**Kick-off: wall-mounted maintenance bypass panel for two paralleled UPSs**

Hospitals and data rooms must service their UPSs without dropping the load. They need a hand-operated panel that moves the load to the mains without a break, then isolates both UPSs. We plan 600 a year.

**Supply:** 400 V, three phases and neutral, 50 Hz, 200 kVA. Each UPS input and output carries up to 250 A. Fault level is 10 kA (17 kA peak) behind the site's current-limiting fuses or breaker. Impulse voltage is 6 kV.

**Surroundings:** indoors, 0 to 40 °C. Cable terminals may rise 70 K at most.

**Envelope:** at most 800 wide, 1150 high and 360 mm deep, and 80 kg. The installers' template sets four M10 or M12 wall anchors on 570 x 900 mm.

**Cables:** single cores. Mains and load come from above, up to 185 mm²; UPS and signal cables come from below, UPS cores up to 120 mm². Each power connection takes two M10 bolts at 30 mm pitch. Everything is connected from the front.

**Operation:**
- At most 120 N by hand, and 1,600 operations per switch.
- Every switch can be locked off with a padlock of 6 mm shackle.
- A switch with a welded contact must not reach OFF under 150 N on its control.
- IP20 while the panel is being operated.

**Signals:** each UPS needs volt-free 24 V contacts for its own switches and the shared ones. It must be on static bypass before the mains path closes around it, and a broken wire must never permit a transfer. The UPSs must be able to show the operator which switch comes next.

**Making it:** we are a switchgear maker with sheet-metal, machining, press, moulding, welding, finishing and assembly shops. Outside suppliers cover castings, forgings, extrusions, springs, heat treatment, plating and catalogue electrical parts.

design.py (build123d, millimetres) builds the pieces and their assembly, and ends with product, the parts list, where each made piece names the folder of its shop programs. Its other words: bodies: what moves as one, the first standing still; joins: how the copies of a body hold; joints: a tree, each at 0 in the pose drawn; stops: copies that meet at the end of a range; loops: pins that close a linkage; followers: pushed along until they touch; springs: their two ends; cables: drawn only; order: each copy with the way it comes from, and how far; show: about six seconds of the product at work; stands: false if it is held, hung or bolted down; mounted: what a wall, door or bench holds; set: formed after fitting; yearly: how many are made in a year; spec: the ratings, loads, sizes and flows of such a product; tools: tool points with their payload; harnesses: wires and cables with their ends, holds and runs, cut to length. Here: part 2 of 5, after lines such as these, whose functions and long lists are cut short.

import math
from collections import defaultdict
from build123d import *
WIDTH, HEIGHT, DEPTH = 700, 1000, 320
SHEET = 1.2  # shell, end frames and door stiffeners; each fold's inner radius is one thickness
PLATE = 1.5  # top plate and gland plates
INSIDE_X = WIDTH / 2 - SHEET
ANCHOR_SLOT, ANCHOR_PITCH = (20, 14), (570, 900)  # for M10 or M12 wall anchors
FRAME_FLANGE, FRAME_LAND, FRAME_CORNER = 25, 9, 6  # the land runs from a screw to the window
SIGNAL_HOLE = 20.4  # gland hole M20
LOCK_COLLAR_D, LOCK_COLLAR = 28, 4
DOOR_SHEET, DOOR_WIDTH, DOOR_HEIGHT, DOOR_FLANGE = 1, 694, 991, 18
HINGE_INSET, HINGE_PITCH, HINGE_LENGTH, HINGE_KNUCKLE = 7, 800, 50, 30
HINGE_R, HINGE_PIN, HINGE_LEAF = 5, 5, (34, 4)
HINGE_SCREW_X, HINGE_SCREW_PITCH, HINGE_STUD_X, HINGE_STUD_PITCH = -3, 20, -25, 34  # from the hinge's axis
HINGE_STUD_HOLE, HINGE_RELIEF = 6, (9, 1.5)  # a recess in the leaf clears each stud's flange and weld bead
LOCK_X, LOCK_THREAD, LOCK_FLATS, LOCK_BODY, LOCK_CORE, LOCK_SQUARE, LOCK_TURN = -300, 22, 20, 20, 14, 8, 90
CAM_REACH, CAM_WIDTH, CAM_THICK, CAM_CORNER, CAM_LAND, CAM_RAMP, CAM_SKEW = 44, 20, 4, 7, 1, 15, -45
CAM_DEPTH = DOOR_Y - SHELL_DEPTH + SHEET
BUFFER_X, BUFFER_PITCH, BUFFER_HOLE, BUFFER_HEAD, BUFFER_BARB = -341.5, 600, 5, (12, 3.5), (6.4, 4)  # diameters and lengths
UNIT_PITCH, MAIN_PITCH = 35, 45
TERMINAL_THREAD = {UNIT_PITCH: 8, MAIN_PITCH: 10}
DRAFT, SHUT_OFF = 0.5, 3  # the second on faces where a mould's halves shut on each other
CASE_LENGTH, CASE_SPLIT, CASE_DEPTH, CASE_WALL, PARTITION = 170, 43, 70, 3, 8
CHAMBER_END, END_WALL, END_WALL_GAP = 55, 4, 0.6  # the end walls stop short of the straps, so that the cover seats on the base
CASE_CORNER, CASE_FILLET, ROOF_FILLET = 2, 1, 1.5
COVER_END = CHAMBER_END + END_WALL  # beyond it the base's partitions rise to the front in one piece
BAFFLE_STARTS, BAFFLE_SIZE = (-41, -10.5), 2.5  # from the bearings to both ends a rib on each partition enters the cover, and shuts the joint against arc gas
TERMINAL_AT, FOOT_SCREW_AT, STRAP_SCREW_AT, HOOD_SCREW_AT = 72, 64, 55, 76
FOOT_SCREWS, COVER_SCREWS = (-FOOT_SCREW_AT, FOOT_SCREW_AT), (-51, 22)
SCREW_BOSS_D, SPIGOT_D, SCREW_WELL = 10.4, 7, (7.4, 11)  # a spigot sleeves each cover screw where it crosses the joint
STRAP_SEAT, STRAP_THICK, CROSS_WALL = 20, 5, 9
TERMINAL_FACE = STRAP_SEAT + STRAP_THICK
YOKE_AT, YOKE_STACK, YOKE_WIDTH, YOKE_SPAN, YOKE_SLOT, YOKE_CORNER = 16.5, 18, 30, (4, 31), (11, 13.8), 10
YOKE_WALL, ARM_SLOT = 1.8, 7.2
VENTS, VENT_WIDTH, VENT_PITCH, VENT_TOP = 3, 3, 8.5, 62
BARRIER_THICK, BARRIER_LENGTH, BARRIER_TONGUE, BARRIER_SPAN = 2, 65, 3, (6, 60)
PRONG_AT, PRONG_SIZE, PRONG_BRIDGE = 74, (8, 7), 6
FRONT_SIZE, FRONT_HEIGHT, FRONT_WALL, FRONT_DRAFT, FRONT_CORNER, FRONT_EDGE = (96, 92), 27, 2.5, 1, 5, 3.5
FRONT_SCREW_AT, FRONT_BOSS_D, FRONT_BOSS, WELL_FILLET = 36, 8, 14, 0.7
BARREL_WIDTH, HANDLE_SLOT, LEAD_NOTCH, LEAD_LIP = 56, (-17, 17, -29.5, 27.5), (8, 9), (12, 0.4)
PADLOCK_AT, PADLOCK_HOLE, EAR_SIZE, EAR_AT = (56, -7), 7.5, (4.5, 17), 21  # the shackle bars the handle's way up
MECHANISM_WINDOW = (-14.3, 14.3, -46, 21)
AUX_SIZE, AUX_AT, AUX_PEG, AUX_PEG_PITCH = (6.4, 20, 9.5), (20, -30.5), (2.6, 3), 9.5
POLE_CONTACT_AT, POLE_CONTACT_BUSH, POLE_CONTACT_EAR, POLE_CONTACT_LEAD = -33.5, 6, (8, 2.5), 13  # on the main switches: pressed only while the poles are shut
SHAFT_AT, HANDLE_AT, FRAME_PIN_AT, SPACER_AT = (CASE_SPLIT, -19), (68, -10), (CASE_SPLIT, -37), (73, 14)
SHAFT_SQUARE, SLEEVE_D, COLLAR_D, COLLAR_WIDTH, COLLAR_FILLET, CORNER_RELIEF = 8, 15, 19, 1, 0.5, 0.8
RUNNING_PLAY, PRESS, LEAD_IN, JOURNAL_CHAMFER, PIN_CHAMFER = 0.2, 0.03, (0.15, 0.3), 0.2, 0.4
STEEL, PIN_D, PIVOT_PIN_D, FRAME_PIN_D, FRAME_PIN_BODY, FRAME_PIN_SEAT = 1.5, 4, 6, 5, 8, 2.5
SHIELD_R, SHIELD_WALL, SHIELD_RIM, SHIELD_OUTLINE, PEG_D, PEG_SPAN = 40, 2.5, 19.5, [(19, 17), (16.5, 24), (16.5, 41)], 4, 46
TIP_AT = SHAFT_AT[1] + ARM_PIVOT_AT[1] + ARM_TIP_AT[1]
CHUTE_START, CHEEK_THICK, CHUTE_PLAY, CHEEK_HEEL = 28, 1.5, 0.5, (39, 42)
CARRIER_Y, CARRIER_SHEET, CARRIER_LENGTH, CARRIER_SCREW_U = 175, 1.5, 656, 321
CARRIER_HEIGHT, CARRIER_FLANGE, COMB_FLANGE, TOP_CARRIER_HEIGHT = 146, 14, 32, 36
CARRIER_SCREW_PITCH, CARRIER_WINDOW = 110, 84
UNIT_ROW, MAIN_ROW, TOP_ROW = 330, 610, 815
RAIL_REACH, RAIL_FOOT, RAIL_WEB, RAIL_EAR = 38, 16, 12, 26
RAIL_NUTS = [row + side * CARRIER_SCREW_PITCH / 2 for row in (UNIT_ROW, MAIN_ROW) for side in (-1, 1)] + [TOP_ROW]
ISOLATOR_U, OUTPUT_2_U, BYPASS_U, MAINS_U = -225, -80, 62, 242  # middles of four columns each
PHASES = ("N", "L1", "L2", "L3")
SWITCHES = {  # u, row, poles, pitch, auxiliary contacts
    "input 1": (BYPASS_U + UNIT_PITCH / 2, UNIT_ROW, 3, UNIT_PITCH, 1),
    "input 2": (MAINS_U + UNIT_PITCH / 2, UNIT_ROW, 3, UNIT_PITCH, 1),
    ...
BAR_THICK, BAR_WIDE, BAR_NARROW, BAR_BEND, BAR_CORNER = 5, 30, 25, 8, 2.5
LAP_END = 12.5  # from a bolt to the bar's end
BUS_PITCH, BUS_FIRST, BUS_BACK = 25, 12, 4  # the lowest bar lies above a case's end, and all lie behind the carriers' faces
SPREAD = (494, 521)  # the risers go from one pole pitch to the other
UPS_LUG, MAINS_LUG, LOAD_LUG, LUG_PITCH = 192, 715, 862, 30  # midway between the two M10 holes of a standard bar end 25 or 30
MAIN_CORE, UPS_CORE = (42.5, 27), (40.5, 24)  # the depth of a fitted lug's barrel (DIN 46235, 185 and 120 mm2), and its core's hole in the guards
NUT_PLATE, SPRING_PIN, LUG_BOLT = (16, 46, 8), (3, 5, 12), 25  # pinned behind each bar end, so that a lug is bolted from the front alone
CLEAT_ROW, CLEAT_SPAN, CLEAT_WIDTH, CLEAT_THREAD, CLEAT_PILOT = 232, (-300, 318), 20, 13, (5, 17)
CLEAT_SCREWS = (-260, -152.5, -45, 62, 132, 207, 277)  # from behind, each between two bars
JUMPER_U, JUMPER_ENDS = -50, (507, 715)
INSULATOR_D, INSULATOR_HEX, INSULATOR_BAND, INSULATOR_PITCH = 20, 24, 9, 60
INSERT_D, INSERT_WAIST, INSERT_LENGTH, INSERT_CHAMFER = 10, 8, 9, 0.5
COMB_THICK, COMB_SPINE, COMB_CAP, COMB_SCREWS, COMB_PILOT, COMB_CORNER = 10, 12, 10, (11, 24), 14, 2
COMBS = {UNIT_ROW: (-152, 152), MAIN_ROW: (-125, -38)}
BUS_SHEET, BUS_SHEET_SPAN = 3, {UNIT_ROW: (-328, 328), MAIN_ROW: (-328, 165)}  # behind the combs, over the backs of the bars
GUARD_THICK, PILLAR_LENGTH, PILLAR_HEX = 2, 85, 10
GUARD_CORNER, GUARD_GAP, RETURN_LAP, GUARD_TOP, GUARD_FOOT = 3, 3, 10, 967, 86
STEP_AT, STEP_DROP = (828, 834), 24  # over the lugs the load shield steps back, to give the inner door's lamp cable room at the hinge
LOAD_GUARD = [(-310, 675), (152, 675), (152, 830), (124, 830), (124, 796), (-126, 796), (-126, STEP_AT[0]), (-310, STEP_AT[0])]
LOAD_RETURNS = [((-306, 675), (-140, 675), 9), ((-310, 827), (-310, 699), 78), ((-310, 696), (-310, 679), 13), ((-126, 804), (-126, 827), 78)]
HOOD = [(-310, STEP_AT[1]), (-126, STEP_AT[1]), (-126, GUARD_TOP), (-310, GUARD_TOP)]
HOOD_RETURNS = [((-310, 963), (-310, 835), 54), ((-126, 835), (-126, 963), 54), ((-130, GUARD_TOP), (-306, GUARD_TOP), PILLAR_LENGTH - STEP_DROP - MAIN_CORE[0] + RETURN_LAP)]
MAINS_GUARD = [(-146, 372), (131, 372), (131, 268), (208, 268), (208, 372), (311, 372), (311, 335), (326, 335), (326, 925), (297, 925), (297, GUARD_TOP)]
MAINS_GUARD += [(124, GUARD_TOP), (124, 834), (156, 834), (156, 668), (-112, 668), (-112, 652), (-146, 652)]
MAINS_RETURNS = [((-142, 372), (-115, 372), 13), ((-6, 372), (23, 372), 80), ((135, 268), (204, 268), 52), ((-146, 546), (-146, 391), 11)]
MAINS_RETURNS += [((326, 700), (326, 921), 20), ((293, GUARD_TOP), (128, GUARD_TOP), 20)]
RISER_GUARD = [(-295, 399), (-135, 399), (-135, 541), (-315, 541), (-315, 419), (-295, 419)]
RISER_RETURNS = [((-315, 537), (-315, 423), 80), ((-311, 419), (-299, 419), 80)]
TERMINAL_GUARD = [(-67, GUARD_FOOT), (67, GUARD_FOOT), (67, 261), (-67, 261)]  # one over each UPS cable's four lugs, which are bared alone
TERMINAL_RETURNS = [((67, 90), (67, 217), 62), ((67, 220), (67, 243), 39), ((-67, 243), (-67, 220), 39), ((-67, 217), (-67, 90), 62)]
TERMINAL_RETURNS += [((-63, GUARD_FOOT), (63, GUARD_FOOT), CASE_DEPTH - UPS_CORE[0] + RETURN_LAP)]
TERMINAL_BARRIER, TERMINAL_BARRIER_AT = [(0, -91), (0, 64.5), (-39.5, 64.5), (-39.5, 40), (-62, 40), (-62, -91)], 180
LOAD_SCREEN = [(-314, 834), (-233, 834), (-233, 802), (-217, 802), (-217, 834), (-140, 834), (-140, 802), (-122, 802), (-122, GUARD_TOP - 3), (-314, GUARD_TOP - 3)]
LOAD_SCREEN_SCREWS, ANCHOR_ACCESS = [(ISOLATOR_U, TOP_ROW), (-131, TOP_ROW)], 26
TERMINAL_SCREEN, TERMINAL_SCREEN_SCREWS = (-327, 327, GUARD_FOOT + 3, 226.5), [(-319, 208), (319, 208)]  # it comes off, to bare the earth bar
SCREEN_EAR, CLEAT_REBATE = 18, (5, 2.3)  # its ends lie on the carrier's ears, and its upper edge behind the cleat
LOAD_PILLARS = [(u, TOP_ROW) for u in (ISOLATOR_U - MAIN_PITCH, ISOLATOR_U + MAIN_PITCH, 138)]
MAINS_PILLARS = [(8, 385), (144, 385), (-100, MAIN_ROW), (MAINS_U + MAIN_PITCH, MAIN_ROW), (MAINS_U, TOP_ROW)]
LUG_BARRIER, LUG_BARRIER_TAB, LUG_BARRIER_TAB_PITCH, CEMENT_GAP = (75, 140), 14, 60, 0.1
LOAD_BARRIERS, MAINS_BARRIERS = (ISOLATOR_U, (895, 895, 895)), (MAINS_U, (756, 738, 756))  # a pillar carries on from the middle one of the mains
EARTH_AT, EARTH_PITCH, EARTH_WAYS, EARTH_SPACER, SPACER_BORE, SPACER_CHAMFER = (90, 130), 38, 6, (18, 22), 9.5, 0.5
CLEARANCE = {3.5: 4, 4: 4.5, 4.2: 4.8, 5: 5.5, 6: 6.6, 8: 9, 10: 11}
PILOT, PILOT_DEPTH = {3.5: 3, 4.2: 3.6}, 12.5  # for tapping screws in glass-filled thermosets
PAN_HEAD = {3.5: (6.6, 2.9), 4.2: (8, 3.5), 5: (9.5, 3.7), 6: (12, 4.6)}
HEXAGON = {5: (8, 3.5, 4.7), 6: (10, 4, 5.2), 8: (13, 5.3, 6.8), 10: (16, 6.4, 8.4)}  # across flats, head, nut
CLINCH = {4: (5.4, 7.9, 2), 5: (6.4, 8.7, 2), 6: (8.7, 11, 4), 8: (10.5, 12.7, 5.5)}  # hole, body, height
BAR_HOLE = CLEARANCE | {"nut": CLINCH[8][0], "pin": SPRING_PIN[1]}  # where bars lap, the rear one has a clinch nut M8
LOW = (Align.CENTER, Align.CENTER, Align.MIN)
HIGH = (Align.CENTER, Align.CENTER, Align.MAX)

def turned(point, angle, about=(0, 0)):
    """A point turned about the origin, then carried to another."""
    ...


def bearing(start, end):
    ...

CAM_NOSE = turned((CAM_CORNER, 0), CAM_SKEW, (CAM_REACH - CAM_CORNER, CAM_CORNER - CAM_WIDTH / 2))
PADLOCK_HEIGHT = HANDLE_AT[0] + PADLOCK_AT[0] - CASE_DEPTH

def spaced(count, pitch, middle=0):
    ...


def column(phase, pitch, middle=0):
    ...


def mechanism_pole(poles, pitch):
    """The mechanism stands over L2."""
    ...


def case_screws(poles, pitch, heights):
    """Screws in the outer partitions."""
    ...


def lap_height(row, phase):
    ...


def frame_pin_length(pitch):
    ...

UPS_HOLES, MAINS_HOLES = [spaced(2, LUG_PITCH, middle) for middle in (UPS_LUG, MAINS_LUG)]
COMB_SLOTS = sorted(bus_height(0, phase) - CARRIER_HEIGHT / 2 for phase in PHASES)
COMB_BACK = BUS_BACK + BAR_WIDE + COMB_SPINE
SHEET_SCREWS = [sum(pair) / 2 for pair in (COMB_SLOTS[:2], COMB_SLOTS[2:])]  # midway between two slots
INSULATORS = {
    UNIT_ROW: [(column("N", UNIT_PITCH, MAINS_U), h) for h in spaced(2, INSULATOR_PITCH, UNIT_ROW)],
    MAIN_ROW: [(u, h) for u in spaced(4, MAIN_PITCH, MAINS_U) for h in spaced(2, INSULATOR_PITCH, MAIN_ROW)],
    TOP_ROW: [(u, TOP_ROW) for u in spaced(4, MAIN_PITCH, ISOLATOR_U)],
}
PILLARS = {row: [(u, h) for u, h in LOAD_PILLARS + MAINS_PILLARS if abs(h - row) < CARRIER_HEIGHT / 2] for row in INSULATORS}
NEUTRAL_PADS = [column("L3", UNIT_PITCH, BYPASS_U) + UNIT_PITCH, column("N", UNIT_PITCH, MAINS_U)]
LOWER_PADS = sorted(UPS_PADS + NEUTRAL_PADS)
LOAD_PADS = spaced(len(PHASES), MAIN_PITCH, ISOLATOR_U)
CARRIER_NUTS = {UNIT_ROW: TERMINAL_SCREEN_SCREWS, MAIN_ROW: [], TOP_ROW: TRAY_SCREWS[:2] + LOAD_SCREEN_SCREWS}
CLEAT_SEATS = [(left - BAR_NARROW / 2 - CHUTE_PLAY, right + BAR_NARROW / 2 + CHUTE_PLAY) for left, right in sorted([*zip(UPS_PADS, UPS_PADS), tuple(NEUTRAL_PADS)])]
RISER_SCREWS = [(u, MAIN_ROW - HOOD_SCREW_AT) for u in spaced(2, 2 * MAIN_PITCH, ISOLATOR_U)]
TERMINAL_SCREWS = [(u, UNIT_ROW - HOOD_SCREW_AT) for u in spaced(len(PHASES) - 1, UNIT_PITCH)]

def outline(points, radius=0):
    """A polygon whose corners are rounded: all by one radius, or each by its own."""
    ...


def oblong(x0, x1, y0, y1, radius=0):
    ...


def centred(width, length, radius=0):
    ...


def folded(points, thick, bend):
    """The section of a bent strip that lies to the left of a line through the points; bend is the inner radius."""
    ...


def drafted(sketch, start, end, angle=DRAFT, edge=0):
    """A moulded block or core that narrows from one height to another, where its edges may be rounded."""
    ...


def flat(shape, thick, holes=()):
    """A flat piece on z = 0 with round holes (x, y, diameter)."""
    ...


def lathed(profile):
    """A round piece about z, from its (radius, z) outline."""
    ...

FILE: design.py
def make_hinge_leaf():
    """The door's half, with the pin."""
    skin = HINGE_INSET - DOOR_SHEET
    with BuildPart() as leaf:
        with BuildSketch():
            Circle(HINGE_R)
            add(oblong(-HINGE_R, HINGE_R, 0, skin))
            add(oblong(-HINGE_LEAF[0], 0, skin - HINGE_LEAF[1], skin))
        extrude(amount=HINGE_LENGTH / 2, both=True)
        Box(3 * HINGE_R, 3 * HINGE_R, HINGE_KNUCKLE + RUNNING_PLAY, mode=Mode.SUBTRACT)
        Cylinder(HINGE_PIN / 2, HINGE_LENGTH)
        with Locations(*[Pos(HINGE_STUD_X, skin, z) * Rot(-90, 0, 0) for z in spaced(2, HINGE_STUD_PITCH)]):
            CounterBoreHole(HINGE_STUD_HOLE / 2, HINGE_RELIEF[0] / 2, HINGE_RELIEF[1])
    return leaf.part


def make_lock_housing():
    """A quarter-turn lock; its collar bears on z = 0, and a notch in its tail limits the turn."""
    with BuildPart() as housing:
        with BuildSketch():
            Circle(LOCK_THREAD / 2)
            Rectangle(LOCK_FLATS, LOCK_FLATS, mode=Mode.INTERSECT)
        extrude(amount=-LOCK_BODY)
        Cylinder(LOCK_COLLAR_D / 2, LOCK_COLLAR, align=LOW)
        chamfer(housing.edges().group_by(Axis.Z)[-1], 2)
        with Locations((0, 0, LOCK_COLLAR)):
            CounterBoreHole(LOCK_CORE / 2 + 0.05, LOCK_CORE / 2 + 1.6, 11)
        notch = outline([(0, 0), (-2, -2), (LOCK_THREAD, -2), (LOCK_THREAD, LOCK_THREAD), (-2, LOCK_THREAD), (-2, 0)])
        extrude(Pos(0, 0, -LOCK_BODY) * notch, amount=2, mode=Mode.SUBTRACT)
    return housing.part


def make_lock_insert():
    """Turned by a 5 mm double-bit key; the cam sits on its square."""
    with BuildPart() as insert:
        add(lathed([(0, -CAM_DEPTH), (LOCK_CORE / 2, -CAM_DEPTH), (LOCK_CORE / 2, -7), (8.5, -7), (8.5, -4), (2.5, -4), (2.5, 3), (0, 3)]))
        with Locations((0, 0, -4)):
            Box(2, 12, 6, align=LOW)
        with Locations((LOCK_CORE / 2, 0, -LOCK_BODY)):
            Box(5, 4, 1.9, align=LOW)
        with Locations((0, 0, -CAM_DEPTH - CAM_THICK + RUNNING_PLAY)):
            Box(LOCK_SQUARE, LOCK_SQUARE, CAM_THICK, align=LOW)
            Cylinder(6 / 2, 12, align=LOW, mode=Mode.SUBTRACT)
    return insert.part


def make_lock_cam():
    """The ramp on its leading corner rides up behind the lip, and draws the door 3 mm onto its buffers."""
    with BuildPart() as cam:
        with BuildSketch():
            add(oblong(-CAM_WIDTH / 2, CAM_REACH, -CAM_WIDTH / 2, CAM_WIDTH / 2, CAM_CORNER))
            Rectangle(LOCK_SQUARE + RUNNING_PLAY, LOCK_SQUARE + RUNNING_PLAY, mode=Mode.SUBTRACT)
        extrude(amount=CAM_THICK)
        split(bisect_by=Plane(Pos(*CAM_NOSE, CAM_LAND) * Rot(0, 0, CAM_SKEW) * Rot(0, CAM_RAMP, 0)), keep=Keep.BOTTOM)
    return cam.part


def make_buffer():
    """Its head stands on z = 0, and its barb snaps through the sheet."""
    (head, high), (barb, long), neck = BUFFER_HEAD, BUFFER_BARB, BUFFER_HOLE / 2
    tail = [(0, -SHEET - long), (neck - 1, -SHEET - long), (barb / 2, -SHEET), (neck, -SHEET), (neck, 0)]
    return lathed(tail + [(head / 2, 0), (head / 2, high), (0, high)])


def make_blind_grommet():
    """Its skin is pierced on site; the plate's outer face is z = 0."""
    neck = SIGNAL_HOLE / 2
    return lathed([(neck + 2, -1.2), (neck + 2, 0), (neck, 0), (neck, PLATE), (neck + 0.8, PLATE), (neck - 1, 5), (neck - 2.5, 5), (neck - 2.5, 0), (0, 0), (0, -1.2)])


# ================================================================ Chassis
def carrier(row):
    """A channel seen from the front, its face on z = 0."""
    half = (TOP_CARRIER_HEIGHT if row == TOP_ROW else CARRIER_HEIGHT) / 2
    upper = COMB_FLANGE if row in COMBS else CARRIER_FLANGE
    holes = [(side * CARRIER_SCREW_U, h, CLEARANCE[6]) for side in (-1, 1) for h in RAIL_NUTS if abs(h - row) < half]
    holes += [(u, h, CLEARANCE[6]) for u, h in INSULATORS[row]] + [(u, h, CLEARANCE[5]) for u, h in PILLARS[row]]
    holes += [(u, h, CLINCH[5][0]) for u, h in CARRIER_NUTS[row]]
    low = -half
    if row == UNIT_ROW:
        low = CLEAT_ROW - CLEAT_WIDTH / 2 - 2 * CARRIER_SHEET - row
        holes += [(u, CLEAT_ROW, CLEARANCE[6]) for u in CLEAT_SCREWS]
    with BuildPart() as channel:
        section = folded([(half, -upper), (half, 0), (low, 0), (low, -CARRIER_FLANGE)], CARRIER_SHEET, CARRIER_SHEET)
        extrude(Plane.YZ * section, amount=CARRIER_LENGTH / 2, both=True)
        with Locations((0, low), (0, half)), GridLocations(CARRIER_LENGTH, 0, 2, 1):  # the flanges stop short of the rails
            Box(CARRIER_LENGTH - 2 * (INSIDE_X - RAIL_REACH - 3), 5 * CARRIER_SHEET, upper, align=HIGH, mode=Mode.SUBTRACT)
        for u, h in TERMINAL_SCREEN_SCREWS if row == UNIT_ROW else ():
            extrude(oblong(*spaced(2, SCREEN_EAR, u), h - SCREEN_EAR / 2 - row, CLEAT_ROW - row, GUARD_CORNER), amount=-CARRIER_SHEET)
        with BuildSketch():
            for u, h, d in holes:
                with Locations((u, h - row)):
                    Circle(d / 2)
            for u, own_row, poles, pitch, _ in SWITCHES.values():
                if own_row == row:
                    with Locations((u, 0)):
                        RectangleRounded((poles - 1) * pitch, CARRIER_WINDOW, FRAME_CORNER)  # air reaches the switch's back
                        with Locations(*case_screws(poles, pitch, FOOT_SCREWS)):
                            Circle(CLINCH[4][0] / 2)
        extrude(amount=-CARRIER_SHEET, mode=Mode.SUBTRACT)
        for u in COMBS.get(row, ()):
            with Locations(*[(u, half, -back) for back in COMB_SCREWS]):
                Cylinder(CLEARANCE[4.2] / 2, 2 * CARRIER_SHEET, rotation=(90, 0, 0), mode=Mode.SUBTRACT)
    return channel.part


def make_lower_carrier():
    return carrier(UNIT_ROW)


def make_middle_carrier():
    return carrier(MAIN_ROW)


def make_upper_carrier():
    return carrier(TOP_ROW)


def make_bar_comb():
    """Braces four bus bars against a fault; x runs out from the carrier's face and y up from its flange."""
    with BuildPart() as comb:
        with BuildSketch():
            add(oblong(-BUS_BACK - BAR_WIDE - COMB_SPINE, -BUS_BACK, 0, max(COMB_SLOTS) + COMB_CAP, COMB_CORNER))
            with Locations(*[(-BUS_BACK, y) for y in COMB_SLOTS]):
                SlotCenterToCenter(2 * BAR_WIDE, BAR_THICK + 2 * RUNNING_PLAY, mode=Mode.SUBTRACT)
        extrude(amount=COMB_THICK)
        with Locations(*[(-back, 0, COMB_THICK / 2) for back in COMB_SCREWS]):
            Cylinder(PILOT[4.2] / 2, COMB_PILOT, rotation=(-90, 0, 0), align=LOW, mode=Mode.SUBTRACT)
        with Locations(*[(-COMB_BACK, y, COMB_THICK / 2) for y in SHEET_SCREWS]):
            Cylinder(PILOT[4.2] / 2, COMB_PILOT, rotation=(0, 90, 0), align=LOW, mode=Mode.SUBTRACT)
    return comb.part


def bus_sheet(row):
    """Covers the backs of the bus bars, and is as high as their combs, to which it is screwed."""
    holes = [(u, y, CLEARANCE[4.2]) for u in COMBS[row] for y in SHEET_SCREWS]
    return flat(oblong(*BUS_SHEET_SPAN[row], 0, max(COMB_SLOTS) + COMB_CAP, GUARD_CORNER), BUS_SHEET, holes)


def make_lower_bus_sheet():
    return bus_sheet(UNIT_ROW)


def make_upper_bus_sheet():
    return bus_sheet(MAIN_ROW)


def make_terminal_cleat():
    """Takes the pull and twist of the UPS cables: each bar is screwed into a seat. Its back is z = 0."""
    pilot, deep = CLEAT_PILOT
    with BuildPart() as cleat:
        extrude(oblong(*CLEAT_SPAN, *spaced(2, CLEAT_WIDTH)), amount=TERMINAL_FACE + BAR_THICK)
        with BuildSketch(Plane.XY.offset(TERMINAL_FACE)):
            for seat in CLEAT_SEATS:
                add(oblong(*seat, -CLEAT_WIDTH, CLEAT_WIDTH))
        extrude(amount=BAR_THICK, mode=Mode.SUBTRACT)
        extrude(oblong(*CLEAT_SPAN, -CLEAT_WIDTH, CLEAT_REBATE[0] - CLEAT_WIDTH / 2), amount=CLEAT_REBATE[1], mode=Mode.SUBTRACT)
        with Locations(*[Pos(u, 0, TERMINAL_FACE) * Rot(180, 0, 0) for u in LOWER_PADS], *[Pos(u, 0) for u in CLEAT_SCREWS]):
            Cylinder(6 / 2, CLEAT_THREAD, align=LOW, mode=Mode.SUBTRACT)
            Cylinder(pilot / 2, deep, align=LOW, mode=Mode.SUBTRACT)
    return cleat.part


def insert_profile(bore):
    """A groove keys the insert against a pull, and its knurl against turning."""
    r, third = INSERT_D / 2, INSERT_LENGTH / 3
    foot = [(r, INSERT_CHAMFER - INSERT_LENGTH), (r - INSERT_CHAMFER, -INSERT_LENGTH), (bore / 2, -INSERT_LENGTH)]
    return [(bore / 2, 0), (r, 0), (r, -third), (INSERT_WAIST / 2, -third), (INSERT_WAIST / 2, -2 * third), (r, -2 * third), *foot]


def make_insulator_insert():
    return lathed(insert_profile(6))


def make_insulator():
    """A standoff as high as the switches' terminals, about its middle."""
    with BuildPart() as insulator:
        with BuildSketch():
            RegularPolygon(INSULATOR_HEX / 2, 6, major_radius=False)
        extrude(amount=INSULATOR_BAND / 2, taper=1)
        Cone(INSULATOR_D / 2 + 1, INSULATOR_D / 2, TERMINAL_FACE / 2, align=LOW)
        with Locations((0, 0, TERMINAL_FACE / 2)):
            add(lathed(insert_profile(0)), mode=Mode.SUBTRACT)
        mirror(about=Plane.XY)
    return insulator.part


def guard(corners, returns, screws, hole, openings, cores=()):
    """A clear sheet beside live copper, with its returns folded toward it; the origin is its first screw."""
    fold, origin = 2 * GUARD_THICK, Vector(screws[0])
    with BuildPart() as shield:
        with BuildSketch(Plane(-origin)):
            add(outline(corners, GUARD_CORNER))
            with Locations(*screws):
                Circle(hole / 2, mode=Mode.SUBTRACT)
            for opening in openings:
                add(opening, mode=Mode.SUBTRACT)
        extrude(amount=GUARD_THICK)
        for start, end, depth in returns:
            section = folded([(fold, -depth), (fold, GUARD_THICK), (-1, GUARD_THICK)], GUARD_THICK, GUARD_THICK)
            edge = Plane(Vector(start) - origin, x_dir=turned((0, -1), bearing(start, end)), z_dir=Vector(start) - Vector(end))
            extrude(edge * section, amount=-math.dist(start, end))
        (_, h), _, depth = returns[-1]
        for u, d in cores:  # notches in the last return
            with BuildSketch(Plane.XZ.offset(origin.Y - h)):
                with Locations((u - origin.X, -depth)):
                    SlotCenterToCenter(2 * RETURN_LAP, d, rotation=90)
            extrude(amount=fold, both=True, mode=Mode.SUBTRACT)
    return shield.part


def screen(corners, edge, screws, openings, cores, core):
    """A guard behind the lugs, and seen from behind; its one return, on the edge given, comes forward round the cores."""
    axis, d = core
    corners, edge, screws = [[(-u, h) for u, h in points] for points in (corners, edge, screws)]
    return guard(corners, [(*edge, axis + RETURN_LAP - GUARD_THICK)], screws, CLEARANCE[6], openings, [(-u, d) for u in cores])


def barrier_places(middle, heights, pitch=MAIN_PITCH):
    return list(zip(spaced(len(heights), pitch, middle), heights))


def tab_slots(places):
    """For barriers that are cemented into a guard."""
    with BuildSketch(mode=Mode.PRIVATE) as slots:
        with Locations(*places), GridLocations(0, LUG_BARRIER_TAB_PITCH, 1, 2):
            Rectangle(BARRIER_THICK + 2 * CEMENT_GAP, LUG_BARRIER_TAB + 4 * CEMENT_GAP)
    return slots.sketch


def make_load_shield():
    """Two folds join its face to the hood over the lugs."""
    (u0, h0), ((left, _), (right, _)) = LOAD_PILLARS[0], HOOD[:2]
    low, high = [h - h0 for h in STEP_AT]
    step = [(low - GUARD_CORNER, 0), (low + GUARD_THICK, 0), (low + GUARD_THICK, -STEP_DROP), (high + GUARD_CORNER, -STEP_DROP)]
    with BuildPart() as shield:
        add(guard(LOAD_GUARD, LOAD_RETURNS, LOAD_PILLARS, CLEARANCE[6], []))
        extrude(Plane.YZ.offset(left - u0) * folded(step, GUARD_THICK, GUARD_THICK), amount=right - left)
        with Locations((0, 0, -STEP_DROP)):
            add(guard(HOOD, HOOD_RETURNS, LOAD_PILLARS, CLEARANCE[6], [tab_slots(barrier_places(*LOAD_BARRIERS))], [(u, MAIN_CORE[1]) for u in LOAD_PADS]))
    return shield.part


def make_load_screen():
    """A socket reaches the wall anchor through its hole."""
    (right, top), (left, _) = LOAD_SCREEN[-2:]
    access = Pos(ANCHOR_PITCH[0] / 2, (HEIGHT + ANCHOR_PITCH[1]) / 2) * Circle(ANCHOR_ACCESS / 2)
    return screen(LOAD_SCREEN, [(left + 3.5, top), (right - 3.5, top)], LOAD_SCREEN_SCREWS, [access], LOAD_PADS, MAIN_CORE)


def make_terminal_screen():
    left, right, foot, top = TERMINAL_SCREEN
    edge = [(LOWER_PADS[-1] + UNIT_PITCH / 2 - 1.5, foot), (LOWER_PADS[0] - UNIT_PITCH / 2 + 1.5, foot)]
    return screen([(left, foot), (right, foot), (right, top), (left, top)], edge, TERMINAL_SCREEN_SCREWS, [], LOWER_PADS, UPS_CORE)


def make_mains_shield():
    """The bypass switch's front stands through its window."""
    window = Pos(column("L2", MAIN_PITCH, BYPASS_U), MAIN_ROW + HANDLE_AT[1]) * centred(*[size + 2 * GUARD_GAP for size in FRONT_SIZE], FRONT_CORNER)
    return guard(MAINS_GUARD, MAINS_RETURNS, MAINS_PILLARS, CLEARANCE[6], [tab_slots(barrier_places(*MAINS_BARRIERS)), window])


def make_riser_cover():
    """Lies on the ends of the isolator and the first output switch, whose barriers stand in its slots."""
    length = PILLAR_LENGTH - BARRIER_SPAN[1] - GUARD_GAP
    slots = [Pos(u, UNIT_ROW + CASE_LENGTH / 2) * centred(GUARD_GAP, 2 * length, 1) for u in spaced(len(PHASES) - 1, UNIT_PITCH, ISOLATOR_U)]
    return guard(RISER_GUARD, RISER_RETURNS, RISER_SCREWS, CLEARANCE[4], slots)


def make_terminal_cover():
    slots = tab_slots([(u, TERMINAL_BARRIER_AT) for u, _ in TERMINAL_SCREWS])
    return guard(TERMINAL_GUARD, TERMINAL_RETURNS, TERMINAL_SCREWS, CLEARANCE[4], [slots], [(u, UPS_CORE[1]) for u in spaced(len(PHASES), UNIT_PITCH)])


def tabbed_barrier(shape):
    """Stands between two cable lugs; its tabs are cemented into a guard, whose rear face is x = 0."""
    with BuildPart() as barrier:
        with BuildSketch():
            add(shape)
            with GridLocations(0, LUG_BARRIER_TAB_PITCH, 1, 2):
                RectangleRounded(2 * GUARD_THICK, LUG_BARRIER_TAB, 0.5)
        extrude(amount=BARRIER_THICK)
    return barrier.part


def make_lug_barrier():
    return tabbed_barrier(oblong(-LUG_BARRIER[0], 0, *spaced(2, LUG_BARRIER[1]), FRAME_CORNER))


def make_load_barrier():
    return tabbed_barrier(oblong(STEP_DROP - LUG_BARRIER[0], 0, *spaced(2, LUG_BARRIER[1]), FRAME_CORNER))


def make_terminal_barrier():
    return tabbed_barrier(outline(TERMINAL_BARRIER, GUARD_CORNER))


def make_pillar():
    with BuildPart() as pillar:
        with BuildSketch():
            RegularPolygon(PILLAR_HEX / 2, 6, major_radius=False, rotation=30)
        extrude(amount=PILLAR_LENGTH)
        with Locations((0, 0, 0), (0, 0, PILLAR_LENGTH)):
            Cylinder(5 / 2, 2 * 12, mode=Mode.SUBTRACT)
    return pillar.part


# ================================================================ Copper
def straight_bar(width, holes, end=LAP_END):
    """A bar along y with holes (y, thread); the origin is its first hole."""
    shape = oblong(-width / 2, width / 2, -LAP_END, holes[-1][0] + end, BAR_CORNER)
    return flat(shape, BAR_THICK, [(0, y, BAR_HOLE[thread]) for y, thread in holes])


def bus_bar(span, tab):
    """Lies flat behind the risers; two legs come forward and turn up to lap them. The origin is midway between the lap holes."""
    back = -TERMINAL_FACE - BUS_BACK
    under = -BUS_PITCH - BAR_THICK / 2
    with BuildPart() as bar:
        section = folded([(LAP_END, 0), (under, 0), (under, back - BAR_WIDE)], BAR_THICK, BAR_BEND)
        extrude(Plane.YZ * section, amount=(span + tab) / 2, both=True)
        with BuildSketch(Plane.XZ):
            RectangleRounded(span - tab, -2 * back, BAR_CORNER)
        extrude(amount=-under, both=True, mode=Mode.SUBTRACT)
        with GridLocations(span, 0, 2, 1):
            Hole(BAR_HOLE["nut"] / 2)
    return bar.part


def make_input_bus_bar():
    return bus_bar(MAINS_U - BYPASS_U, BAR_NARROW)


def make_output_bus_bar():
    return bus_bar(OUTPUT_2_U - ISOLATOR_U, BAR_NARROW)


def make_load_bus_bar():
    return bus_bar(BYPASS_U - ISOLATOR_U, BAR_WIDE)


def riser_edges(phase, low, high):
    """The right and the left edge of a bar that spreads from one pole pitch to the other, each from below."""
    under, over = column(phase, UNIT_PITCH), column(phase, MAIN_PITCH)
    return [[(under + side * BAR_NARROW / 2, h) for h in (low, SPREAD[0])] + [(over + side * BAR_WIDE / 2, h) for h in (SPREAD[1], high)] for side in (1, -1)]


def lapped_bar(phase, points, holes):
    """A riser from its outline and holes (u, height, thread) among its four columns; the origin is the hole for its bus bar."""
    u0, h0 = column(phase, UNIT_PITCH), lap_height(UNIT_ROW, phase)
    shape = outline([(u - u0, h - h0) for u, h in points], BAR_CORNER)
    return flat(shape, BAR_THICK, [(u - u0, h - h0, BAR_HOLE[thread]) for u, h, thread in holes + [(u0, h0, 8)]])


def riser(phase):
    """From a unit switch up to a main switch."""
    low, high = UNIT_ROW + TERMINAL_AT, MAIN_ROW - TERMINAL_AT
    right, left = riser_edges(phase, low - LAP_END, high + LAP_END)
    return lapped_bar(phase, right + left[::-1], [(column(phase, UNIT_PITCH), low, 8), (column(phase, MAIN_PITCH), high, 10)])


def lug_holes(middle):
    """Those of a standard bar end, and between them the pin's of its nut plate."""
    return list(zip(spaced(3, LUG_PITCH / 2, middle), (10, "pin", 10)))


def mains_holes(phase):
    u = column(phase, MAIN_PITCH)
    return [(u, h, 6) for h in spaced(2, INSULATOR_PITCH, MAIN_ROW)] + [(u, *hole) for hole in lug_holes(MAINS_LUG)]


def mains_bar(phase):
    """From the mains lug (bar end 30) down to the second input switch."""
    low = UNIT_ROW + TERMINAL_AT
    right, left = riser_edges(phase, low - LAP_END, MAINS_HOLES[1] + BAR_WIDE / 2)
    return lapped_bar(phase, right + left[::-1], mains_holes(phase) + [(column(phase, UNIT_PITCH), low, 8)])


def make_riser_n():
    return riser("N")


def make_riser_l1():
    return riser("L1")

def make_riser_l2():
    return riser("L2")


def make_riser_l3():
    return riser("L3")


def make_mains_bar_l1():
    return mains_bar("L1")


def make_mains_bar_l2():
    return mains_bar("L2")


def make_mains_bar_l3():
    return mains_bar("L3")


def make_neutral_bar():
    """From the mains lug down between the input switches; over the cleat it forks into a bar end for each UPS."""
    toe, u = [pad - MAINS_U for pad in NEUTRAL_PADS]
    low, (under, over), (outer, inner) = UPS_HOLES[0] - LAP_END, spaced(2, BAR_NARROW, CLEAT_ROW), spaced(2, BAR_NARROW, toe)
    right, left = riser_edges("N", low, MAINS_HOLES[1] + BAR_WIDE / 2)
    foot = [(left[0][0], over), (outer, over), (outer, low), (inner, low), (inner, under), (left[0][0], under), left[0]]
    holes = [(u, h, 6) for h in spaced(2, INSULATOR_PITCH, UNIT_ROW)] + [(x, *hole) for x in (toe, u) for hole in lug_holes(UPS_LUG) + [(CLEAT_ROW, 6)]]
    return lapped_bar("N", right + left[:0:-1] + foot, mains_holes("N") + holes)


def make_bypass_neutral_riser():
    """From the input bus to the bypass switch, with an arm for the jumper."""
    high, jumper = MAIN_ROW - TERMINAL_AT, JUMPER_U - BYPASS_U
    right, left = riser_edges("N", lap_height(UNIT_ROW, "N") - LAP_END, high + LAP_END)
    under, over = spaced(2, BAR_WIDE, JUMPER_ENDS[0])
    arm = [(left[3][0], over), (jumper - LAP_END, over), (jumper - LAP_END, under), (left[0][0], under)]
    return lapped_bar("N", right + [left[3]] + arm + [left[0]], [(column("N", MAIN_PITCH), high, 10), (jumper, JUMPER_ENDS[0], "nut")])


def stub_length(phase):
    return lap_height(0, phase) - TERMINAL_AT


def make_bypass_neutral_stub():
    """From the bypass switch to the load bus, with an arm for the jumper."""
    half, top = BAR_WIDE / 2, stub_length("N") + LAP_END
    x, y = JUMPER_U - column("N", MAIN_PITCH, BYPASS_U), JUMPER_ENDS[1] - MAIN_ROW - TERMINAL_AT
    arm = [(-half, y + half), (x - LAP_END, y + half), (x - LAP_END, y - half), (-half, y - half)]
    shape = outline([(-half, -LAP_END), (half, -LAP_END), (half, top), (-half, top)] + arm, BAR_CORNER)
    return flat(shape, BAR_THICK, [(0, 0, CLEARANCE[10]), (0, stub_length("N"), CLEARANCE[8]), (x, y, BAR_HOLE["nut"])])


def make_neutral_jumper():
    return straight_bar(BAR_WIDE, [(0, 8), (JUMPER_ENDS[1] - JUMPER_ENDS[0], 8)])


def make_short_output_stub():
    return straight_bar(BAR_NARROW, [(0, 8), (stub_length("L3"), 8)])


def make_long_output_stub():
    return straight_bar(BAR_NARROW, [(0, 8), (stub_length("L1"), 8)])


def make_short_bypass_stub():
    return straight_bar(BAR_WIDE, [(0, 10), (stub_length("L3"), 8)])


def make_long_bypass_stub():
    return straight_bar(BAR_WIDE, [(0, 10), (stub_length("L1"), 8)])


def load_pad(phase):
    """From the isolator past the load bus and an insulator to the load's lug (bar end 30)."""
    start = MAIN_ROW + TERMINAL_AT
    return straight_bar(BAR_WIDE, [(0, 10), (stub_length(phase), 8), (TOP_ROW - start, 6)] + lug_holes(LOAD_LUG - start), BAR_WIDE / 2)


def make_low_lap_load_bar():
    return load_pad("L3")


def make_high_lap_load_bar():
    return load_pad("L1")


def make_ups_terminal_bar():
    """Takes a UPS cable's lug (bar end 25) under a unit switch; between the two it lies in the cleat."""
    return straight_bar(BAR_NARROW, lug_holes(LUG_PITCH / 2) + [(CLEAT_ROW - UPS_HOLES[0], 6), (UNIT_ROW - TERMINAL_AT - UPS_HOLES[0], 8)])


def make_nut_plate():
    width, length, thick = NUT_PLATE
    return flat(centred(width, length), thick, [(0, 0, SPRING_PIN[1])] + [(0, y, 10) for y in spaced(2, LUG_PITCH)])


def make_earth_bar():
    return straight_bar(BAR_WIDE, [(k * EARTH_PITCH, hole) for k, hole in enumerate([8, *["nut"] * EARTH_WAYS, 8])])


def make_earth_spacer():
    """It stands on bare metal round its stud's flange."""
    with BuildPart() as spacer:
        Cylinder(EARTH_SPACER[0] / 2, EARTH_SPACER[1], align=LOW)
        chamfer(spacer.edges().filter_by(GeomType.CIRCLE), SPACER_CHAMFER)
        Hole(SPACER_BORE / 2)
    return spacer.part


# ================================================================ Switch cases
def shaft_seats(poles, pitch):
    """The bearings of the contact shaft and the seats of the frame pin, half in the base and half in the cover."""
    with BuildPart(mode=Mode.PRIVATE) as seats:
        with Locations((0, SHAFT_AT[1], CASE_SPLIT)):
            Cylinder((SLEEVE_D + RUNNING_PLAY) / 2, (poles - 1) * pitch, rotation=(0, 90, 0))
        with Locations((mechanism_pole(poles, pitch), FRAME_PIN_AT[1], CASE_SPLIT)):
            Cylinder(FRAME_PIN_D / 2, frame_pin_length(pitch) + RUNNING_PLAY, rotation=(0, 90, 0))
    return seats.part


def base_chamber(pitch):
    """The room of one pole in the base: a trough with a slotted wall over the yoke, and under the straps a well for the braids, pockets and two nut traps."""
    half, end = (pitch - PARTITION) / 2, CASE_LENGTH / 2
    inner, mouth = half - CHUTE_PLAY, half + (CASE_DEPTH - CASE_SPLIT) * math.tan(math.radians(DRAFT))
    thread = TERMINAL_THREAD[pitch]
    flats, _, nut = HEXAGON[thread]
    near, far = spaced(2, CROSS_WALL, STRAP_SCREW_AT)
    low, high = spaced(2, YOKE_STACK + 2 * (YOKE_WALL + 2 * RUNNING_PLAY), YOKE_AT)
    top = YOKE_SPAN[1] + YOKE_WALL
    boss = flats / 2 + 2.5
    with BuildSketch(mode=Mode.PRIVATE) as trap:
        RegularPolygon(flats / 2 + RUNNING_PLAY, 6, major_radius=False, rotation=30)
    with BuildPart(mode=Mode.PRIVATE) as room:
        add(drafted(oblong(-mouth, mouth, -end - 1, end + 1), CASE_DEPTH, STRAP_SEAT))
        add(drafted(oblong(-mouth, mouth, -near, low - 1), CASE_DEPTH, CASE_WALL, edge=CASE_FILLET))
        add(drafted(oblong(-pitch / 2, pitch / 2, low, high), STRAP_SEAT, top, edge=CASE_FILLET), mode=Mode.SUBTRACT)
        add(drafted(oblong(-ARM_SLOT / 2, ARM_SLOT / 2, 0, high + 1), top, top - YOKE_SLOT[1] + RUNNING_PLAY))
        add(drafted(oblong(-inner, inner, TIP_AT + 1, near, CASE_CORNER), STRAP_SEAT, CASE_WALL, edge=CASE_FILLET))
        for side in (-1, 1):
            for flank in (-1, 1):
                add(drafted(oblong(flank * boss, flank * inner, side * far, side * (end - CASE_WALL), 1.5), STRAP_SEAT, CASE_WALL, edge=CASE_FILLET))
            with Locations((0, side * TERMINAL_AT)):
                add(drafted(trap.sketch, STRAP_SEAT, STRAP_SEAT - nut))
            with Locations((0, side * TERMINAL_AT, CASE_WALL + 1)):
                Cone(thread / 2 + 0.3, thread / 2 + 0.8, STRAP_SEAT - nut, align=LOW)
    return room.part


def yoke_pocket():
    """Open to the base's back only, so that no joint leads from the pole to the steel."""
    play = RUNNING_PLAY + 2 * YOKE_SPAN[1] * math.tan(math.radians(DRAFT))
    with BuildPart(mode=Mode.PRIVATE) as pocket:
        add(drafted(centred(YOKE_WIDTH + play, YOKE_STACK + play), 0, YOKE_SPAN[1]))
        add(drafted(centred(YOKE_SLOT[0] - RUNNING_PLAY, 2 * YOKE_STACK), YOKE_SPAN[1], YOKE_SPAN[1] - YOKE_SLOT[1] + RUNNING_PLAY, edge=CASE_FILLET), mode=Mode.SUBTRACT)
    return pocket.part


def baffle_post(play, start, end):
    """The upright end of a baffle, or its groove in the cover's end."""
    return drafted(centred(BAFFLE_SIZE + 2 * play, 2 * (BAFFLE_SIZE + play), 1), start, end)


def baffles(poles, pitch, play):
    """The ribs and spigots on the base's partitions, or their grooves and sockets in the cover."""
    half, top = BAFFLE_SIZE / 2 + play, CASE_SPLIT + BAFFLE_SIZE + 2 * play
    with BuildPart(mode=Mode.PRIVATE) as ribs:
        with GridLocations(pitch, 0, poles - 1, 1):
            for start, side in zip(BAFFLE_STARTS, (-1, 1)):
                add(drafted(oblong(-half, half, start, side * (COVER_END + 2), 1), CASE_SPLIT, top, 3))
        with Locations(*case_screws(poles, pitch, COVER_SCREWS)):
            add(round_core(SPIGOT_D + 2 * play, CASE_SPLIT, top, 3))
    return ribs.part


def round_core(d, start, end, angle=DRAFT):
    """A moulded boss or pin that narrows from one height to another."""
    return lathed([(0, start), (d / 2, start), (d / 2 - abs(end - start) * math.tan(math.radians(angle)), end), (0, end)])


def cored_pilot(thread):
    """The blind hole for a tapping screw, under z = 0."""
    taper = PILOT_DEPTH * math.tan(math.radians(DRAFT))
    with BuildPart(mode=Mode.PRIVATE) as pin:
        Cone((PILOT[thread] - taper) / 2, (PILOT[thread] + taper) / 2, PILOT_DEPTH, align=HIGH)
    return pin.part


def case_block(poles, pitch, start, end, length=CASE_LENGTH):
    """The outside of a base or a cover. The case is widest at the straps' seats, where the base's mould parts."""
    width = poles * pitch - 2 * (start - STRAP_SEAT) * math.tan(math.radians(DRAFT))
    return drafted(centred(width, length, CASE_CORNER), start, end, edge=CASE_FILLET)


def switch_base(poles, pitch):
    with BuildPart() as base:
        add(case_block(poles, pitch, STRAP_SEAT, CASE_DEPTH))
        add(drafted(centred(2 * poles * pitch, 2 * (COVER_END + CHUTE_PLAY)), CASE_DEPTH, CASE_SPLIT), mode=Mode.SUBTRACT)
        add(case_block(poles, pitch, STRAP_SEAT, 0))
        with GridLocations(pitch, 0, poles, 1):
            add(base_chamber(pitch), mode=Mode.SUBTRACT)
            with Locations((0, YOKE_AT)):
                add(yoke_pocket(), mode=Mode.SUBTRACT)
        for y, root in zip(COVER_SCREWS, (CASE_WALL, YOKE_SPAN[1] + YOKE_WALL)):
            with Locations(*case_screws(poles, pitch, [y])):
                add(round_core(SCREW_BOSS_D, CASE_SPLIT, root, -DRAFT))
        add(baffles(poles, pitch, 0))
        with GridLocations(pitch, 2 * COVER_END, poles - 1, 2):
            add(baffle_post(0, CASE_SPLIT, CASE_DEPTH))
        add(shaft_seats(poles, pitch), mode=Mode.SUBTRACT)
        with GridLocations(pitch, CASE_LENGTH, poles - 1, 2):  # grooves guide the phase barriers
            add(drafted(centred(BARRIER_THICK + 1.2, 2 * BARRIER_TONGUE + 1.2), CASE_DEPTH, STRAP_SEAT - 0.5), mode=Mode.SUBTRACT)
        with Locations((0, PRONG_AT)), GridLocations(pitch, 0, poles - 1, 1):  # the draft of these pockets wedges their prongs
            add(drafted(centred(BARRIER_THICK + 0.05, PRONG_SIZE[0]), CASE_DEPTH, CASE_DEPTH - PRONG_SIZE[1] - 0.5), mode=Mode.SUBTRACT)
        with Locations(*case_screws(poles, pitch, FOOT_SCREWS)):
            add(round_core(CLEARANCE[4], CASE_DEPTH, 0, -DRAFT), mode=Mode.SUBTRACT)
        with Locations(*[(x, y, CASE_SPLIT + BAFFLE_SIZE) for x, y in case_screws(poles, pitch, COVER_SCREWS)]):
            add(cored_pilot(3.5), mode=Mode.SUBTRACT)
        with Locations((0, -HOOD_SCREW_AT, CASE_DEPTH)), GridLocations(pitch, 0, poles - 1, 1):
            add(cored_pilot(3.5), mode=Mode.SUBTRACT)
        with Locations((0, 0, STRAP_SEAT)), GridLocations(pitch, 2 * STRAP_SCREW_AT, poles, 2):
            add(cored_pilot(4.2), mode=Mode.SUBTRACT)
    return base.part


def cover_form(poles, pitch):
    """The outside of a cover, with a leaning face round each pole's vents, the grooves in its ends and the wells for its screws."""
    lean = (CASE_DEPTH - CASE_SPLIT) * math.tan(math.radians(SHUT_OFF))
    with BuildPart(mode=Mode.PRIVATE) as form:
        add(case_block(poles, pitch, CASE_SPLIT, CASE_DEPTH, 2 * COVER_END))
        with GridLocations(pitch, 0, poles, 1):
            add(drafted(oblong(*spaced(2, VENTS * VENT_PITCH), COVER_END - lean, COVER_END + END_WALL), CASE_DEPTH, CASE_SPLIT, SHUT_OFF), mode=Mode.SUBTRACT)
        with GridLocations(pitch, 2 * COVER_END, poles - 1, 2):
            add(baffle_post(2 * RUNNING_PLAY, CASE_DEPTH, CASE_SPLIT), mode=Mode.SUBTRACT)
        with Locations(*case_screws(poles, pitch, COVER_SCREWS)):
            add(round_core(SCREW_WELL[0], CASE_DEPTH, CASE_DEPTH - SCREW_WELL[1]), mode=Mode.SUBTRACT)
    return form.part


def switch_cover(poles, pitch):
    """Its end walls reach down to the straps, astride their screws; the upper ones are slotted, to vent the arc chutes."""
    chamber, roof, mechanism = (pitch - PARTITION) / 2, CASE_DEPTH - CASE_WALL, mechanism_pole(poles, pitch)
    head, high = [size + CHUTE_PLAY for size in PAN_HEAD[4.2]]
    with BuildPart() as cover:
        add(cover_form(poles, pitch))
        with GridLocations(pitch, 0, poles, 1):
            add(drafted(oblong(-chamber, chamber, -CHAMBER_END, CHAMBER_END, CASE_CORNER), CASE_SPLIT, roof, edge=ROOF_FILLET), mode=Mode.SUBTRACT)
            with GridLocations(0, CHAMBER_END + COVER_END, 1, 2):
                add(drafted(centred(2 * (chamber - RUNNING_PLAY), END_WALL), CASE_SPLIT, TERMINAL_FACE + END_WALL_GAP))
                add(drafted(centred(head, 2 * END_WALL), TERMINAL_FACE, TERMINAL_FACE + high), mode=Mode.SUBTRACT)
            with GridLocations(VENT_PITCH, 0, VENTS, 1):
                add(drafted(oblong(-VENT_WIDTH / 2, VENT_WIDTH / 2, CHAMBER_END - 1, COVER_END + 1), TERMINAL_FACE, VENT_TOP), mode=Mode.SUBTRACT)
        with Locations((mechanism, 0)):
            add(drafted(oblong(*MECHANISM_WINDOW), CASE_SPLIT, CASE_DEPTH), mode=Mode.SUBTRACT)
        with Locations(*case_screws(poles, pitch, COVER_SCREWS)):
            add(round_core(SCREW_BOSS_D, CASE_SPLIT, CASE_DEPTH, -DRAFT))
            add(round_core(SCREW_WELL[0], CASE_DEPTH, CASE_DEPTH - SCREW_WELL[1]), mode=Mode.SUBTRACT)
            add(round_core(CLEARANCE[3.5], CASE_DEPTH - SCREW_WELL[1], CASE_SPLIT, -DRAFT), mode=Mode.SUBTRACT)
        add(shaft_seats(poles, pitch), mode=Mode.SUBTRACT)
        add(baffles(poles, pitch, RUNNING_PLAY / 2), mode=Mode.SUBTRACT)
        with Locations(*[(mechanism + side * FRONT_SCREW_AT, HANDLE_AT[1], CASE_DEPTH + FRONT_BOSS) for side in (-1, 1)]):
            Cone(FRONT_BOSS_D / 2 + 0.3, FRONT_BOSS_D / 2, FRONT_BOSS, align=HIGH)
            add(cored_pilot(3.5), mode=Mode.SUBTRACT)
        with Locations((mechanism, HANDLE_AT[1] + AUX_AT[1], CASE_DEPTH)), GridLocations(2 * AUX_AT[0], AUX_PEG_PITCH, 2, 2):
            Cylinder(AUX_PEG[0] / 2 - 0.05, AUX_PEG[1] + 0.5, align=HIGH, mode=Mode.SUBTRACT)
        if pitch == MAIN_PITCH:  # the pole contact's bush stands over the neutral pole, and its screw in the partition
            with Locations((column("N", pitch), POLE_CONTACT_AT)):
                add(round_core(POLE_CONTACT_BUSH + RUNNING_PLAY, roof, CASE_DEPTH), mode=Mode.SUBTRACT)
                with Locations((pitch / 2, 0, CASE_DEPTH)):
                    add(cored_pilot(3.5), mode=Mode.SUBTRACT)
    return cover.part


def make_input_switch_base():
    return switch_base(3, UNIT_PITCH)


def make_output_switch_base():
    return switch_base(4, UNIT_PITCH)


def make_main_switch_base():
    return switch_base(4, MAIN_PITCH)


def make_input_switch_cover():
    return switch_cover(3, UNIT_PITCH)


def make_output_switch_cover():
    return switch_cover(4, UNIT_PITCH)


def make_main_switch_cover():
    return switch_cover(4, MAIN_PITCH)


def front_form(inset):
    """A box with a barrel about the handle's pivot: the outside of a switch front, or its inside."""
    x, y, barrel = FRONT_SIZE[0] / 2 - inset, FRONT_SIZE[1] / 2 - inset, BARREL_WIDTH / 2 - inset
    radius, edge = SHIELD_R + SHIELD_WALL + 0.5 + FRONT_WALL - inset, FRONT_EDGE - inset
    hub, pivot = barrel + radius * math.tan(math.radians(2 * FRONT_DRAFT)), (0, 0, HANDLE_AT[0] - CASE_DEPTH)
    with BuildPart(mode=Mode.PRIVATE) as form:
        section = outline([(-hub, 0), (-barrel, radius), (barrel, radius), (hub, 0)], [0, edge, edge, 0])
        revolve(Pos(pivot) * section, Axis(pivot, (1, 0, 0)), 180)
        split(bisect_by=Plane.XY.offset(FRONT_HEIGHT / 2))
        add(drafted(oblong(-x, x, -y, y, FRONT_CORNER - inset), 0, FRONT_HEIGHT - inset, FRONT_DRAFT, edge))
        fillet(form.edges(Select.NEW), CASE_FILLET)
    return form.part


def lead_notches():
    with BuildPart(mode=Mode.PRIVATE) as notches:
        with Locations(*[(side * AUX_AT[0], FRONT_SIZE[1] / 2) for side in (-1, 1)]):
            add(drafted(centred(LEAD_NOTCH[0], 2 * LEAD_NOTCH[0]), 0, LEAD_NOTCH[1], 3, CASE_FILLET))
    return notches.part


def lead_lips():
    """A leaning face round each notch, which runs out into the wall above it."""
    (width, proud), wall = LEAD_LIP, FRONT_SIZE[1] / 2
    with BuildPart(mode=Mode.PRIVATE) as lips:
        with GridLocations(2 * AUX_AT[0], 0, 2, 1):
            add(drafted(oblong(*spaced(2, width), wall - FRONT_WALL - proud, wall + proud), 0, FRONT_HEIGHT / 2, SHUT_OFF))
    return lips.part


def padlock_ear():
    with BuildPart(mode=Mode.PRIVATE) as ear:
        add(drafted(centred(*EAR_SIZE), FRONT_HEIGHT, PADLOCK_HEIGHT + EAR_SIZE[1] / 2, FRONT_DRAFT))
        fillet(ear.edges().group_by(Axis.Z)[-1].filter_by(Axis.X), FRONT_CORNER)
    return ear.part


def front_moulding():
    """Covers the mechanism and the auxiliary contacts, and stands through the inner door; its rim is z = 0."""
    well = FRONT_HEIGHT - FRONT_BOSS
    with BuildPart() as front:
        add(front_form(0))
        with Locations((-EAR_AT, PADLOCK_AT[1])):
            add(padlock_ear())
        fillet(front.edges(Select.NEW), CASE_FILLET)
        add(lead_lips())
        add(front_form(FRONT_WALL), mode=Mode.SUBTRACT)
        add(drafted(oblong(*HANDLE_SLOT, 1), PADLOCK_HEIGHT, FRONT_HEIGHT, FRONT_DRAFT), mode=Mode.SUBTRACT)
        with Locations(*[(side * FRONT_SCREW_AT, 0, FRONT_HEIGHT) for side in (-1, 1)]):
            Cone(FRONT_BOSS_D / 2 + 1.8, FRONT_BOSS_D / 2 + 2.1, well, align=HIGH)
            fillet(front.edges(Select.NEW), CASE_FILLET)
            Cone(FRONT_BOSS_D / 2, FRONT_BOSS_D / 2 + 0.3, well - FRONT_WALL, align=HIGH, mode=Mode.SUBTRACT)
            fillet(front.edges(Select.LAST).group_by(Axis.Z)[0], WELL_FILLET)
            Hole(CLEARANCE[3.5] / 2)
        add(lead_notches(), mode=Mode.SUBTRACT)
    return front.part


def make_switch_front():
    with BuildPart() as front:
        add(front_moulding())
        with Locations((0, PADLOCK_AT[1], PADLOCK_HEIGHT)):
            Cylinder(PADLOCK_HOLE / 2, BARREL_WIDTH, rotation=(0, 90, 0), mode=Mode.SUBTRACT)
    return front.part


def make_phase_barrier():
    """Slides down the groove in a partition's end, until its prong is pressed into its pocket; y counts from the middle of the case."""
    (back, front), end = BARRIER_SPAN, CASE_LENGTH / 2
    near, far = spaced(2, PRONG_SIZE[0], PRONG_AT)
    tip, top = CASE_DEPTH - PRONG_SIZE[1], PILLAR_LENGTH - 1  # it backs the shields
    tongue = [(back, end), (STRAP_SEAT, end), (STRAP_SEAT, end - BARRIER_TONGUE), (CASE_DEPTH, end - BARRIER_TONGUE)]
    prong = [(CASE_DEPTH, far), (tip, far), (tip, near), (top, near), (top, end + PRONG_BRIDGE)]
    blade = [(front, end + PRONG_BRIDGE + top - front), (front, end + BARRIER_LENGTH), (back, end + BARRIER_LENGTH)]
    return flat(outline(tongue + prong + blade, [1, 0, 1, 0, 0, 1, 1, 3, 3, 3, 5, 5]), BARRIER_THICK)
